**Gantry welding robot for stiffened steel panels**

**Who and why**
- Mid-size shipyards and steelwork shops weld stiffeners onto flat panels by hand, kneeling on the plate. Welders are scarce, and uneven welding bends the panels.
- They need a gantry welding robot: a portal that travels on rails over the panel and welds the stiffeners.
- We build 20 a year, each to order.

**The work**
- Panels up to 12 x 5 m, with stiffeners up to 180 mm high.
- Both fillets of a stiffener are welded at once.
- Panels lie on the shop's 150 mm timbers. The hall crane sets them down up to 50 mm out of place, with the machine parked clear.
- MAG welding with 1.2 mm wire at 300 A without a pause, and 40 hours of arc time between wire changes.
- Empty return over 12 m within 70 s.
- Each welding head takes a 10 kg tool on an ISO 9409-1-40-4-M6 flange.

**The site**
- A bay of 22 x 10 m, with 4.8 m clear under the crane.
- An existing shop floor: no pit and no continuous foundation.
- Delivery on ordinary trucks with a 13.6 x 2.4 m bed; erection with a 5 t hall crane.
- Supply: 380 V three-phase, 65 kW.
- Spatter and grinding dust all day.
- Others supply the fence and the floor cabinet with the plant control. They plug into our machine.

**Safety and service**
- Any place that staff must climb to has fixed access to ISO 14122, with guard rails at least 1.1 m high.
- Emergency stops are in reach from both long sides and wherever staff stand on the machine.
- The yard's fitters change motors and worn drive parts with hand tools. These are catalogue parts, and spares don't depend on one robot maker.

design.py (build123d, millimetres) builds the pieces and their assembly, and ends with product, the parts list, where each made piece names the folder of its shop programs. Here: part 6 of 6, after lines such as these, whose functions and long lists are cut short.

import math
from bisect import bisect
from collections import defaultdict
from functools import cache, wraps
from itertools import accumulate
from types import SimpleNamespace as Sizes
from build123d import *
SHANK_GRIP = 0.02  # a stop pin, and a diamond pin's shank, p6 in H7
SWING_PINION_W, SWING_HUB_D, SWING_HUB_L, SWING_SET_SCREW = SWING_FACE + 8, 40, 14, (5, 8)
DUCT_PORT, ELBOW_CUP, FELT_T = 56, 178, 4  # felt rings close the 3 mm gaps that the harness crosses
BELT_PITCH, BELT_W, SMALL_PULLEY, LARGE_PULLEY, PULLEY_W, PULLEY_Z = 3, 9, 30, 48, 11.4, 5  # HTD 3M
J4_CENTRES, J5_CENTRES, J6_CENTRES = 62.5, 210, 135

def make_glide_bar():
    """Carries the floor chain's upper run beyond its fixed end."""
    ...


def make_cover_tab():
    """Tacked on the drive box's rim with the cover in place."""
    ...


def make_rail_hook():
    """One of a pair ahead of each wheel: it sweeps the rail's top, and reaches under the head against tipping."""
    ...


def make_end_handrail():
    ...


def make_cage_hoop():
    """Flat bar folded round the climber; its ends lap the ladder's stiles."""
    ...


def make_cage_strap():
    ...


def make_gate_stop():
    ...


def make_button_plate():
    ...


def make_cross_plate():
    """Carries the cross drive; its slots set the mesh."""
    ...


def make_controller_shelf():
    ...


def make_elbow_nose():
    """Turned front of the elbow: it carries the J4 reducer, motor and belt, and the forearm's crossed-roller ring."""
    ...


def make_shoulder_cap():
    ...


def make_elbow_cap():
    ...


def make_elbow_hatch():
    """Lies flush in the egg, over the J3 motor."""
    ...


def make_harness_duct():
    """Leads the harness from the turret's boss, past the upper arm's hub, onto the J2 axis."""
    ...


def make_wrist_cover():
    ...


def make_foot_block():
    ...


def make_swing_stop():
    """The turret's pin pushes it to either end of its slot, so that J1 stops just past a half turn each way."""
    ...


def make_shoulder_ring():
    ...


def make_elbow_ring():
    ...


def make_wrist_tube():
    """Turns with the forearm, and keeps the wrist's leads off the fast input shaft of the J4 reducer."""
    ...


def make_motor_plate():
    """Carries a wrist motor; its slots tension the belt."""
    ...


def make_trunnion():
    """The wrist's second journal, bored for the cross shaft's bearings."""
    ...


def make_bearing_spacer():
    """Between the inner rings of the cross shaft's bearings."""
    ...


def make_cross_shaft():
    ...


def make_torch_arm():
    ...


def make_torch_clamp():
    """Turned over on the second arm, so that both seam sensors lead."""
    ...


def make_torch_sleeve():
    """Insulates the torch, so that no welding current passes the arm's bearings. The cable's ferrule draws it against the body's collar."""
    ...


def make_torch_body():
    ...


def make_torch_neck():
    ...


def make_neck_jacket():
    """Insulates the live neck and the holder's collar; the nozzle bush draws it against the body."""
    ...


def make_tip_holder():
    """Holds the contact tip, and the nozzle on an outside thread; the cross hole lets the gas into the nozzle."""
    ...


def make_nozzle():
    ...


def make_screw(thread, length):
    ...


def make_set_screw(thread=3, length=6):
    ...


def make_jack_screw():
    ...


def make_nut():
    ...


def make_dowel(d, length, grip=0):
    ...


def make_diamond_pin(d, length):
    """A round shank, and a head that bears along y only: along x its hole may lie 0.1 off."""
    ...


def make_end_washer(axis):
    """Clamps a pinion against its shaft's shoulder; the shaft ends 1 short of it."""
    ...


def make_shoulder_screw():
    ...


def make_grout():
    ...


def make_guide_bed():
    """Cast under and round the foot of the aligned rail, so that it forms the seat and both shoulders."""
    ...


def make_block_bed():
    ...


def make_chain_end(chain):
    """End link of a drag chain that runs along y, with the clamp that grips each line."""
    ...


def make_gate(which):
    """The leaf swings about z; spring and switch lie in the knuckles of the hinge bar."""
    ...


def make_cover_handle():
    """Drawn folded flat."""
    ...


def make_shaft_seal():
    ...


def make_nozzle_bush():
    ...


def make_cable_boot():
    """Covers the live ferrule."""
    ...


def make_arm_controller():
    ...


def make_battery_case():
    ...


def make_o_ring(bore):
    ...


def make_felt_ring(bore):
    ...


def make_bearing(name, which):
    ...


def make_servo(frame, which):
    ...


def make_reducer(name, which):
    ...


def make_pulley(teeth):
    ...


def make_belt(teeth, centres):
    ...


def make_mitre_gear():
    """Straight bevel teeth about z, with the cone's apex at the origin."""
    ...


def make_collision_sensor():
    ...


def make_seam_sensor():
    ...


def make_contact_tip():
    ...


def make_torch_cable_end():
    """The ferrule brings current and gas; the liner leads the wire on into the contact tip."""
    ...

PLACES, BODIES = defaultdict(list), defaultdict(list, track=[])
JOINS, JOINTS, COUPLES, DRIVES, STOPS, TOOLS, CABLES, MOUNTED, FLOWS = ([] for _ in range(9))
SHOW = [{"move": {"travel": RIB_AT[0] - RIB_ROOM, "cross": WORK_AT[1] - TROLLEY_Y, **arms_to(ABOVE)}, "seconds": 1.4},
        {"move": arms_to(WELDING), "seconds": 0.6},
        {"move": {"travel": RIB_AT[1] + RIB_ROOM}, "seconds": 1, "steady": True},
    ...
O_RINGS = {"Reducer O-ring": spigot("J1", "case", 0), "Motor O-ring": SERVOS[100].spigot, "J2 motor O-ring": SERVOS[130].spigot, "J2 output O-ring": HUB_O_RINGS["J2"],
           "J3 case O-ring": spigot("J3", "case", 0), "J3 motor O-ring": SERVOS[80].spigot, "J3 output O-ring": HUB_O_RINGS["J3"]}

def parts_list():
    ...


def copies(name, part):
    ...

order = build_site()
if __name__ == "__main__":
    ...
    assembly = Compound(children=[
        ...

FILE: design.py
        *copies("J5 reducer output", make_reducer("J5", "output")),  # J5 reducer output
        *copies("J5 reducer input", make_reducer("J5", "input")),  # J5 reducer input
        *copies("J6 reducer case", make_reducer("J6", "case")),  # J6 reducer case
        *copies("J6 reducer output", make_reducer("J6", "output")),  # J6 reducer output
        *copies("J6 reducer input", make_reducer("J6", "input")),  # J6 reducer input
        *copies("Mitre gear", make_mitre_gear()),  # Mitre gear
        *copies("Set screw", make_set_screw()),  # Set screw
        *copies("Trunnion", make_trunnion()),  # Trunnion
        *copies("Bearing 608 inner", make_bearing("608", "inner")),  # Bearing 608 inner
        *copies("Bearing 608 outer", make_bearing("608", "outer")),  # Bearing 608 outer
        *copies("Cross shaft", make_cross_shaft()),  # Cross shaft
        *copies("Bearing 6811 inner", make_bearing("6811", "inner")),  # Bearing 6811 inner
        *copies("Bearing 6811 outer", make_bearing("6811", "outer")),  # Bearing 6811 outer
        *copies("Pulley 30", make_pulley(SMALL_PULLEY)),  # Pulley 30
        *copies("Motor plate", make_motor_plate()),  # Motor plate
        *copies("Servo 40 stator", make_servo(40, "stator")),  # Servo 40 stator
        *copies("Servo 40 rotor", make_servo(40, "rotor")),  # Servo 40 rotor
        *copies("Servo 40 brake", make_servo(40, "brake")),  # Servo 40 brake
        *copies("Servo 40 encoder", make_servo(40, "encoder")),  # Servo 40 encoder
        *copies("J5 belt", make_belt(SMALL_PULLEY, J5_CENTRES)),  # J5 belt
        *copies("J6 belt", make_belt(SMALL_PULLEY, J6_CENTRES)),  # J6 belt
        *copies("Wrist cover", make_wrist_cover()),  # Wrist cover
        *copies("J4 reducer case", make_reducer("J4", "case")),  # J4 reducer case
        *copies("J4 reducer output", make_reducer("J4", "output")),  # J4 reducer output
        *copies("J4 reducer input", make_reducer("J4", "input")),  # J4 reducer input
        *copies("Elbow nose", make_elbow_nose()),  # Elbow nose
        *copies("Pulley 48", make_pulley(LARGE_PULLEY)),  # Pulley 48
        *copies("J4 belt", make_belt(LARGE_PULLEY, J4_CENTRES)),  # J4 belt
        *copies("Elbow hatch", make_elbow_hatch()),  # Elbow hatch
        *copies("Shoulder cap", make_shoulder_cap()),  # Shoulder cap
        *copies("Elbow cap", make_elbow_cap()),  # Elbow cap
        *copies("Shoulder felt", make_felt_ring(DUCT_PORT)),  # Shoulder felt
        *copies("Harness duct", make_harness_duct()),  # Harness duct
        *copies("Foot block", make_foot_block()),  # Foot block
        *copies("Collision sensor", make_collision_sensor()),  # Collision sensor
        *copies("Torch clamp", make_torch_clamp()),  # Torch clamp
        *copies("Seam sensor", make_seam_sensor()),  # Seam sensor
        *copies("Torch arm", make_torch_arm()),  # Torch arm
        *copies("Torch body", make_torch_body()),  # Torch body
        *copies("Torch neck", make_torch_neck()),  # Torch neck
        *copies("Tip holder", make_tip_holder()),  # Tip holder
        *copies("Contact tip", make_contact_tip()),  # Contact tip
        *copies("Nozzle bush", make_nozzle_bush()),  # Nozzle bush
        *copies("Nozzle", make_nozzle()),  # Nozzle
        *copies("Torch sleeve", make_torch_sleeve()),  # Torch sleeve
        *copies("Torch cable end", make_torch_cable_end()),  # Torch cable end
        *copies("Jack screw", make_jack_screw()),  # Jack screw
        *copies("Grout", make_grout()),  # Grout
        *copies("Nut M16", make_nut()),  # Nut M16
        *copies("Glide bar", make_glide_bar()),  # Glide bar
        *copies("Floor chain end", make_chain_end("floor")),  # Floor chain end
        *copies("Bridge chain end", make_chain_end("bridge")),  # Bridge chain end
        *copies("Gate hinge", make_gate("hinge")),  # Gate hinge
        *copies("Gate leaf", make_gate("leaf")),  # Gate leaf
        *copies("Cover tab", make_cover_tab()),  # Cover tab
        *copies("Cover handle", make_cover_handle()),  # Cover handle
        *copies("Rail hook", make_rail_hook()),  # Rail hook
        *copies("Guide bed", make_guide_bed()),  # Guide bed
        *copies("Block bed", make_block_bed()),  # Block bed
        *copies("End handrail", make_end_handrail()),  # End handrail
        *copies("Cage hoop", make_cage_hoop()),  # Cage hoop
        *copies("Cage strap", make_cage_strap()),  # Cage strap
        *copies("Gate stop", make_gate_stop()),  # Gate stop
        *copies("Button plate", make_button_plate()),  # Button plate
        *copies("Cross plate", make_cross_plate()),  # Cross plate
        *copies("Controller shelf", make_controller_shelf()),  # Controller shelf
        *copies("Arm controller", make_arm_controller()),  # Arm controller
        *copies("Battery case", make_battery_case()),  # Battery case
        *copies("Swing stop", make_swing_stop()),  # Swing stop
        *copies("Shoulder screw", make_shoulder_screw()),  # Shoulder screw
        *copies("Shaft seal", make_shaft_seal()),  # Shaft seal
        *copies("Shoulder ring", make_shoulder_ring()),  # Shoulder ring
        *copies("Elbow ring", make_elbow_ring()),  # Elbow ring
        *copies("Wrist tube", make_wrist_tube()),  # Wrist tube
        *copies("Bearing spacer", make_bearing_spacer()),  # Bearing spacer
        *copies("Neck jacket", make_neck_jacket()),  # Neck jacket
        *copies("Cable boot", make_cable_boot()),  # Cable boot
        *copies("Bearing RA11008 inner", make_bearing("RA11008", "inner")),  # Bearing RA11008 inner
        *copies("Bearing RA11008 outer", make_bearing("RA11008", "outer")),  # Bearing RA11008 outer
        *copies("J2 motor O-ring", make_o_ring(O_RINGS["J2 motor O-ring"])),  # J2 motor O-ring
        *copies("J2 output O-ring", make_o_ring(O_RINGS["J2 output O-ring"])),  # J2 output O-ring
        *copies("J3 case O-ring", make_o_ring(O_RINGS["J3 case O-ring"])),  # J3 case O-ring
        *copies("J3 motor O-ring", make_o_ring(O_RINGS["J3 motor O-ring"])),  # J3 motor O-ring
        *copies("J3 output O-ring", make_o_ring(O_RINGS["J3 output O-ring"])),  # J3 output O-ring
        *copies("Travel end washer", make_end_washer("travel")),  # Travel end washer
        *copies("Cross end washer", make_end_washer("cross")),  # Cross end washer
        *copies("Pinion set screw", make_set_screw(*SWING_SET_SCREW)),  # Pinion set screw
        *copies("Diamond pin 4x14", make_diamond_pin(4, 14)),  # Diamond pin 4x14
        *copies("Diamond pin 10x24", make_diamond_pin(10, 24)),  # Diamond pin 10x24
        *copies("Dowel 8x30", make_dowel(8, 30)),  # Dowel 8x30
        *copies("Dowel 10x40", make_dowel(10, 40)),  # Dowel 10x40
        *copies("Dowel 12x24", make_dowel(12, 24, SHANK_GRIP)),  # Dowel 12x24
        *copies("Dowel 12x30", make_dowel(12, 30, SHANK_GRIP)),  # Dowel 12x30
        *copies("Screw M3x8", make_screw(3, 8)),  # Screw M3x8
        *copies("Screw M3x14", make_screw(3, 14)),  # Screw M3x14
        *copies("Screw M3x16", make_screw(3, 16)),  # Screw M3x16
        *copies("Screw M4x10", make_screw(4, 10)),  # Screw M4x10
        *copies("Screw M4x12", make_screw(4, 12)),  # Screw M4x12
        *copies("Screw M4x14", make_screw(4, 14)),  # Screw M4x14
        *copies("Screw M5x10", make_screw(5, 10)),  # Screw M5x10
        *copies("Screw M5x12", make_screw(5, 12)),  # Screw M5x12
        *copies("Screw M5x20", make_screw(5, 20)),  # Screw M5x20
        *copies("Screw M5x25", make_screw(5, 25)),  # Screw M5x25
        *copies("Screw M5x30", make_screw(5, 30)),  # Screw M5x30
        *copies("Screw M6x8", make_screw(6, 8)),  # Screw M6x8
        *copies("Screw M6x10", make_screw(6, 10)),  # Screw M6x10
        *copies("Screw M6x12", make_screw(6, 12)),  # Screw M6x12
        *copies("Screw M6x18", make_screw(6, 18)),  # Screw M6x18
        *copies("Screw M6x20", make_screw(6, 20)),  # Screw M6x20
        *copies("Screw M6x25", make_screw(6, 25)),  # Screw M6x25
        *copies("Screw M6x30", make_screw(6, 30)),  # Screw M6x30
        *copies("Screw M8x16", make_screw(8, 16)),  # Screw M8x16
        *copies("Screw M8x20", make_screw(8, 20)),  # Screw M8x20
        *copies("Screw M8x25", make_screw(8, 25)),  # Screw M8x25
        *copies("Screw M8x30", make_screw(8, 30)),  # Screw M8x30
        *copies("Screw M8x35", make_screw(8, 35)),  # Screw M8x35
        *copies("Screw M10x25", make_screw(10, 25)),  # Screw M10x25
        *copies("Screw M10x30", make_screw(10, 30)),  # Screw M10x30
        *copies("Screw M10x35", make_screw(10, 35)),  # Screw M10x35
        *copies("Screw M12x30", make_screw(12, 30)),  # Screw M12x30
        *copies("Screw M12x45", make_screw(12, 45)),  # Screw M12x45
        *copies("Screw M16x40", make_screw(16, 40)),  # Screw M16x40
        *copies("Screw M16x55", make_screw(16, 55)),  # Screw M16x55
        *copies("Screw M16x65", make_screw(16, 65)),  # Screw M16x65
        *copies("Screw M20x40", make_screw(20, 40)),  # Screw M20x40
    ])

    product = {
        "name": "Twin-arm welding gantry",
        "yearly": 20,
        "pieces": parts_list(),
        "bodies": BODIES,
        "joins": JOINS,  # welds are MAG fillets; the J1 gears are shrunk on warm, over their keys
        "joints": JOINTS,
        "stops": STOPS,
        "couples": COUPLES,
        "drives": DRIVES,
        "tools": TOOLS,
        # Rails. The floor cabinet (left out, with the cell's fence) holds the PLC, the safety relay and the two travel amplifiers; each arm's
        # controller and the cross amplifier ride on the trolley. The floor box has the mains inlet, a hood (travel motors on its eight 40 A
        # contacts; their brakes and 24 V on six of 16 A) and four round plugs (two travel encoders, bus, stop circuit).
        #   380 V 3~ 88 A: isolator, then two 24 mm cables (4 x 25 mm2, good for 56 A in the chains) on 50 A fuses to the trolley box. Each feeds
        #     one power source (25 kW, 38 A, 16 mm cable) and one arm controller (3 kW, 5 A, 12 mm cable); one also the cross amplifier (2 A).
        #   Earth: 5 and 6 mm leads to screws of their own on near track, portal, trolley and both arm bases; the far track's goes to the hall.
        #   Arc, 31 V 300 A a torch: source, 18 mm lead (95 mm2), feeder, 28 mm torch cable, torch, work, work clamp, 18 mm lead, source.
        #   200 V servo power, one amplifier a motor. Travel 2 x 12 A (36 A peak): the two 12 mm cables. Cross 4 A: the 8 mm cable from the trolley
        #     box. Arms: an 18 mm bundle from the controller to the hood, then one hybrid lead a motor: J1 9 A and J2 12 A (36 A peak; 40 A
        #     contacts, 9 mm), J3 4 A and J4 to J6 1.6 A (16 A contacts, 5 mm).
        #   24 V: each brake from its amplifier's brake output, in the motor's lead (on an arm, 4 A by an 11 mm cable and one round plug).
        #     Limit switches, valves and oilers, 3 A from the cabinet: 10 and 8 mm cables to the two terminal boxes, then 5 and 6 mm leads.
        #     Collision and seam sensors and the trolley's switch, 1 A: 4 and 5 mm leads from the trolley box. Scanners: 6 mm leads from the
        #     controllers. Feeders, 42 V: 8 mm leads from the sources.
        #   5 V 1 A an arm: encoders, over 2.5 m from the controller (0.09 V lost), by the other round plug and the encoder board (4 mm leads).
        #     The 3.6 V battery on the outside of the panel (3 mm lead) holds the turn counts at 3.3 V for five years.
        #   Bus and stop channels reach the trolley box in the 16 mm cable, and each controller in an 8 mm one.
        #   Stop circuit, 24 V, two channels: two pull-cords on the fence (left out with it), four buttons on the legs, two on the walkway, the ladder gate's switch (6 mm leads) and the collision
        #     sensors open the safety relay, which cuts the amplifiers' torque and the arc, and lets the brakes close. It is reset from the floor.
        # Gas, 18 l/min a torch: floor box, trolley box, the feeder's valve, torch cable, neck, tip holder, nozzle.
        # Air, 6 bar: floor box to valve boxes and torch cleaners, and through the trolley box to the seam sensors.
        "cables": CABLES,
        "order": order,
        "show": SHOW,
        "stands": False,
        "mounted": MOUNTED,
        "beside": ["Work panel-1"],  # 620 kg, kept on its timbers by its weight alone
        "spec": {"grams": 16000000,
                 "volts": 380, "watts": 65000,  # three-phase, 99 A a line, of which 88 A pass the inlet
                 "flows": FLOWS},
    }
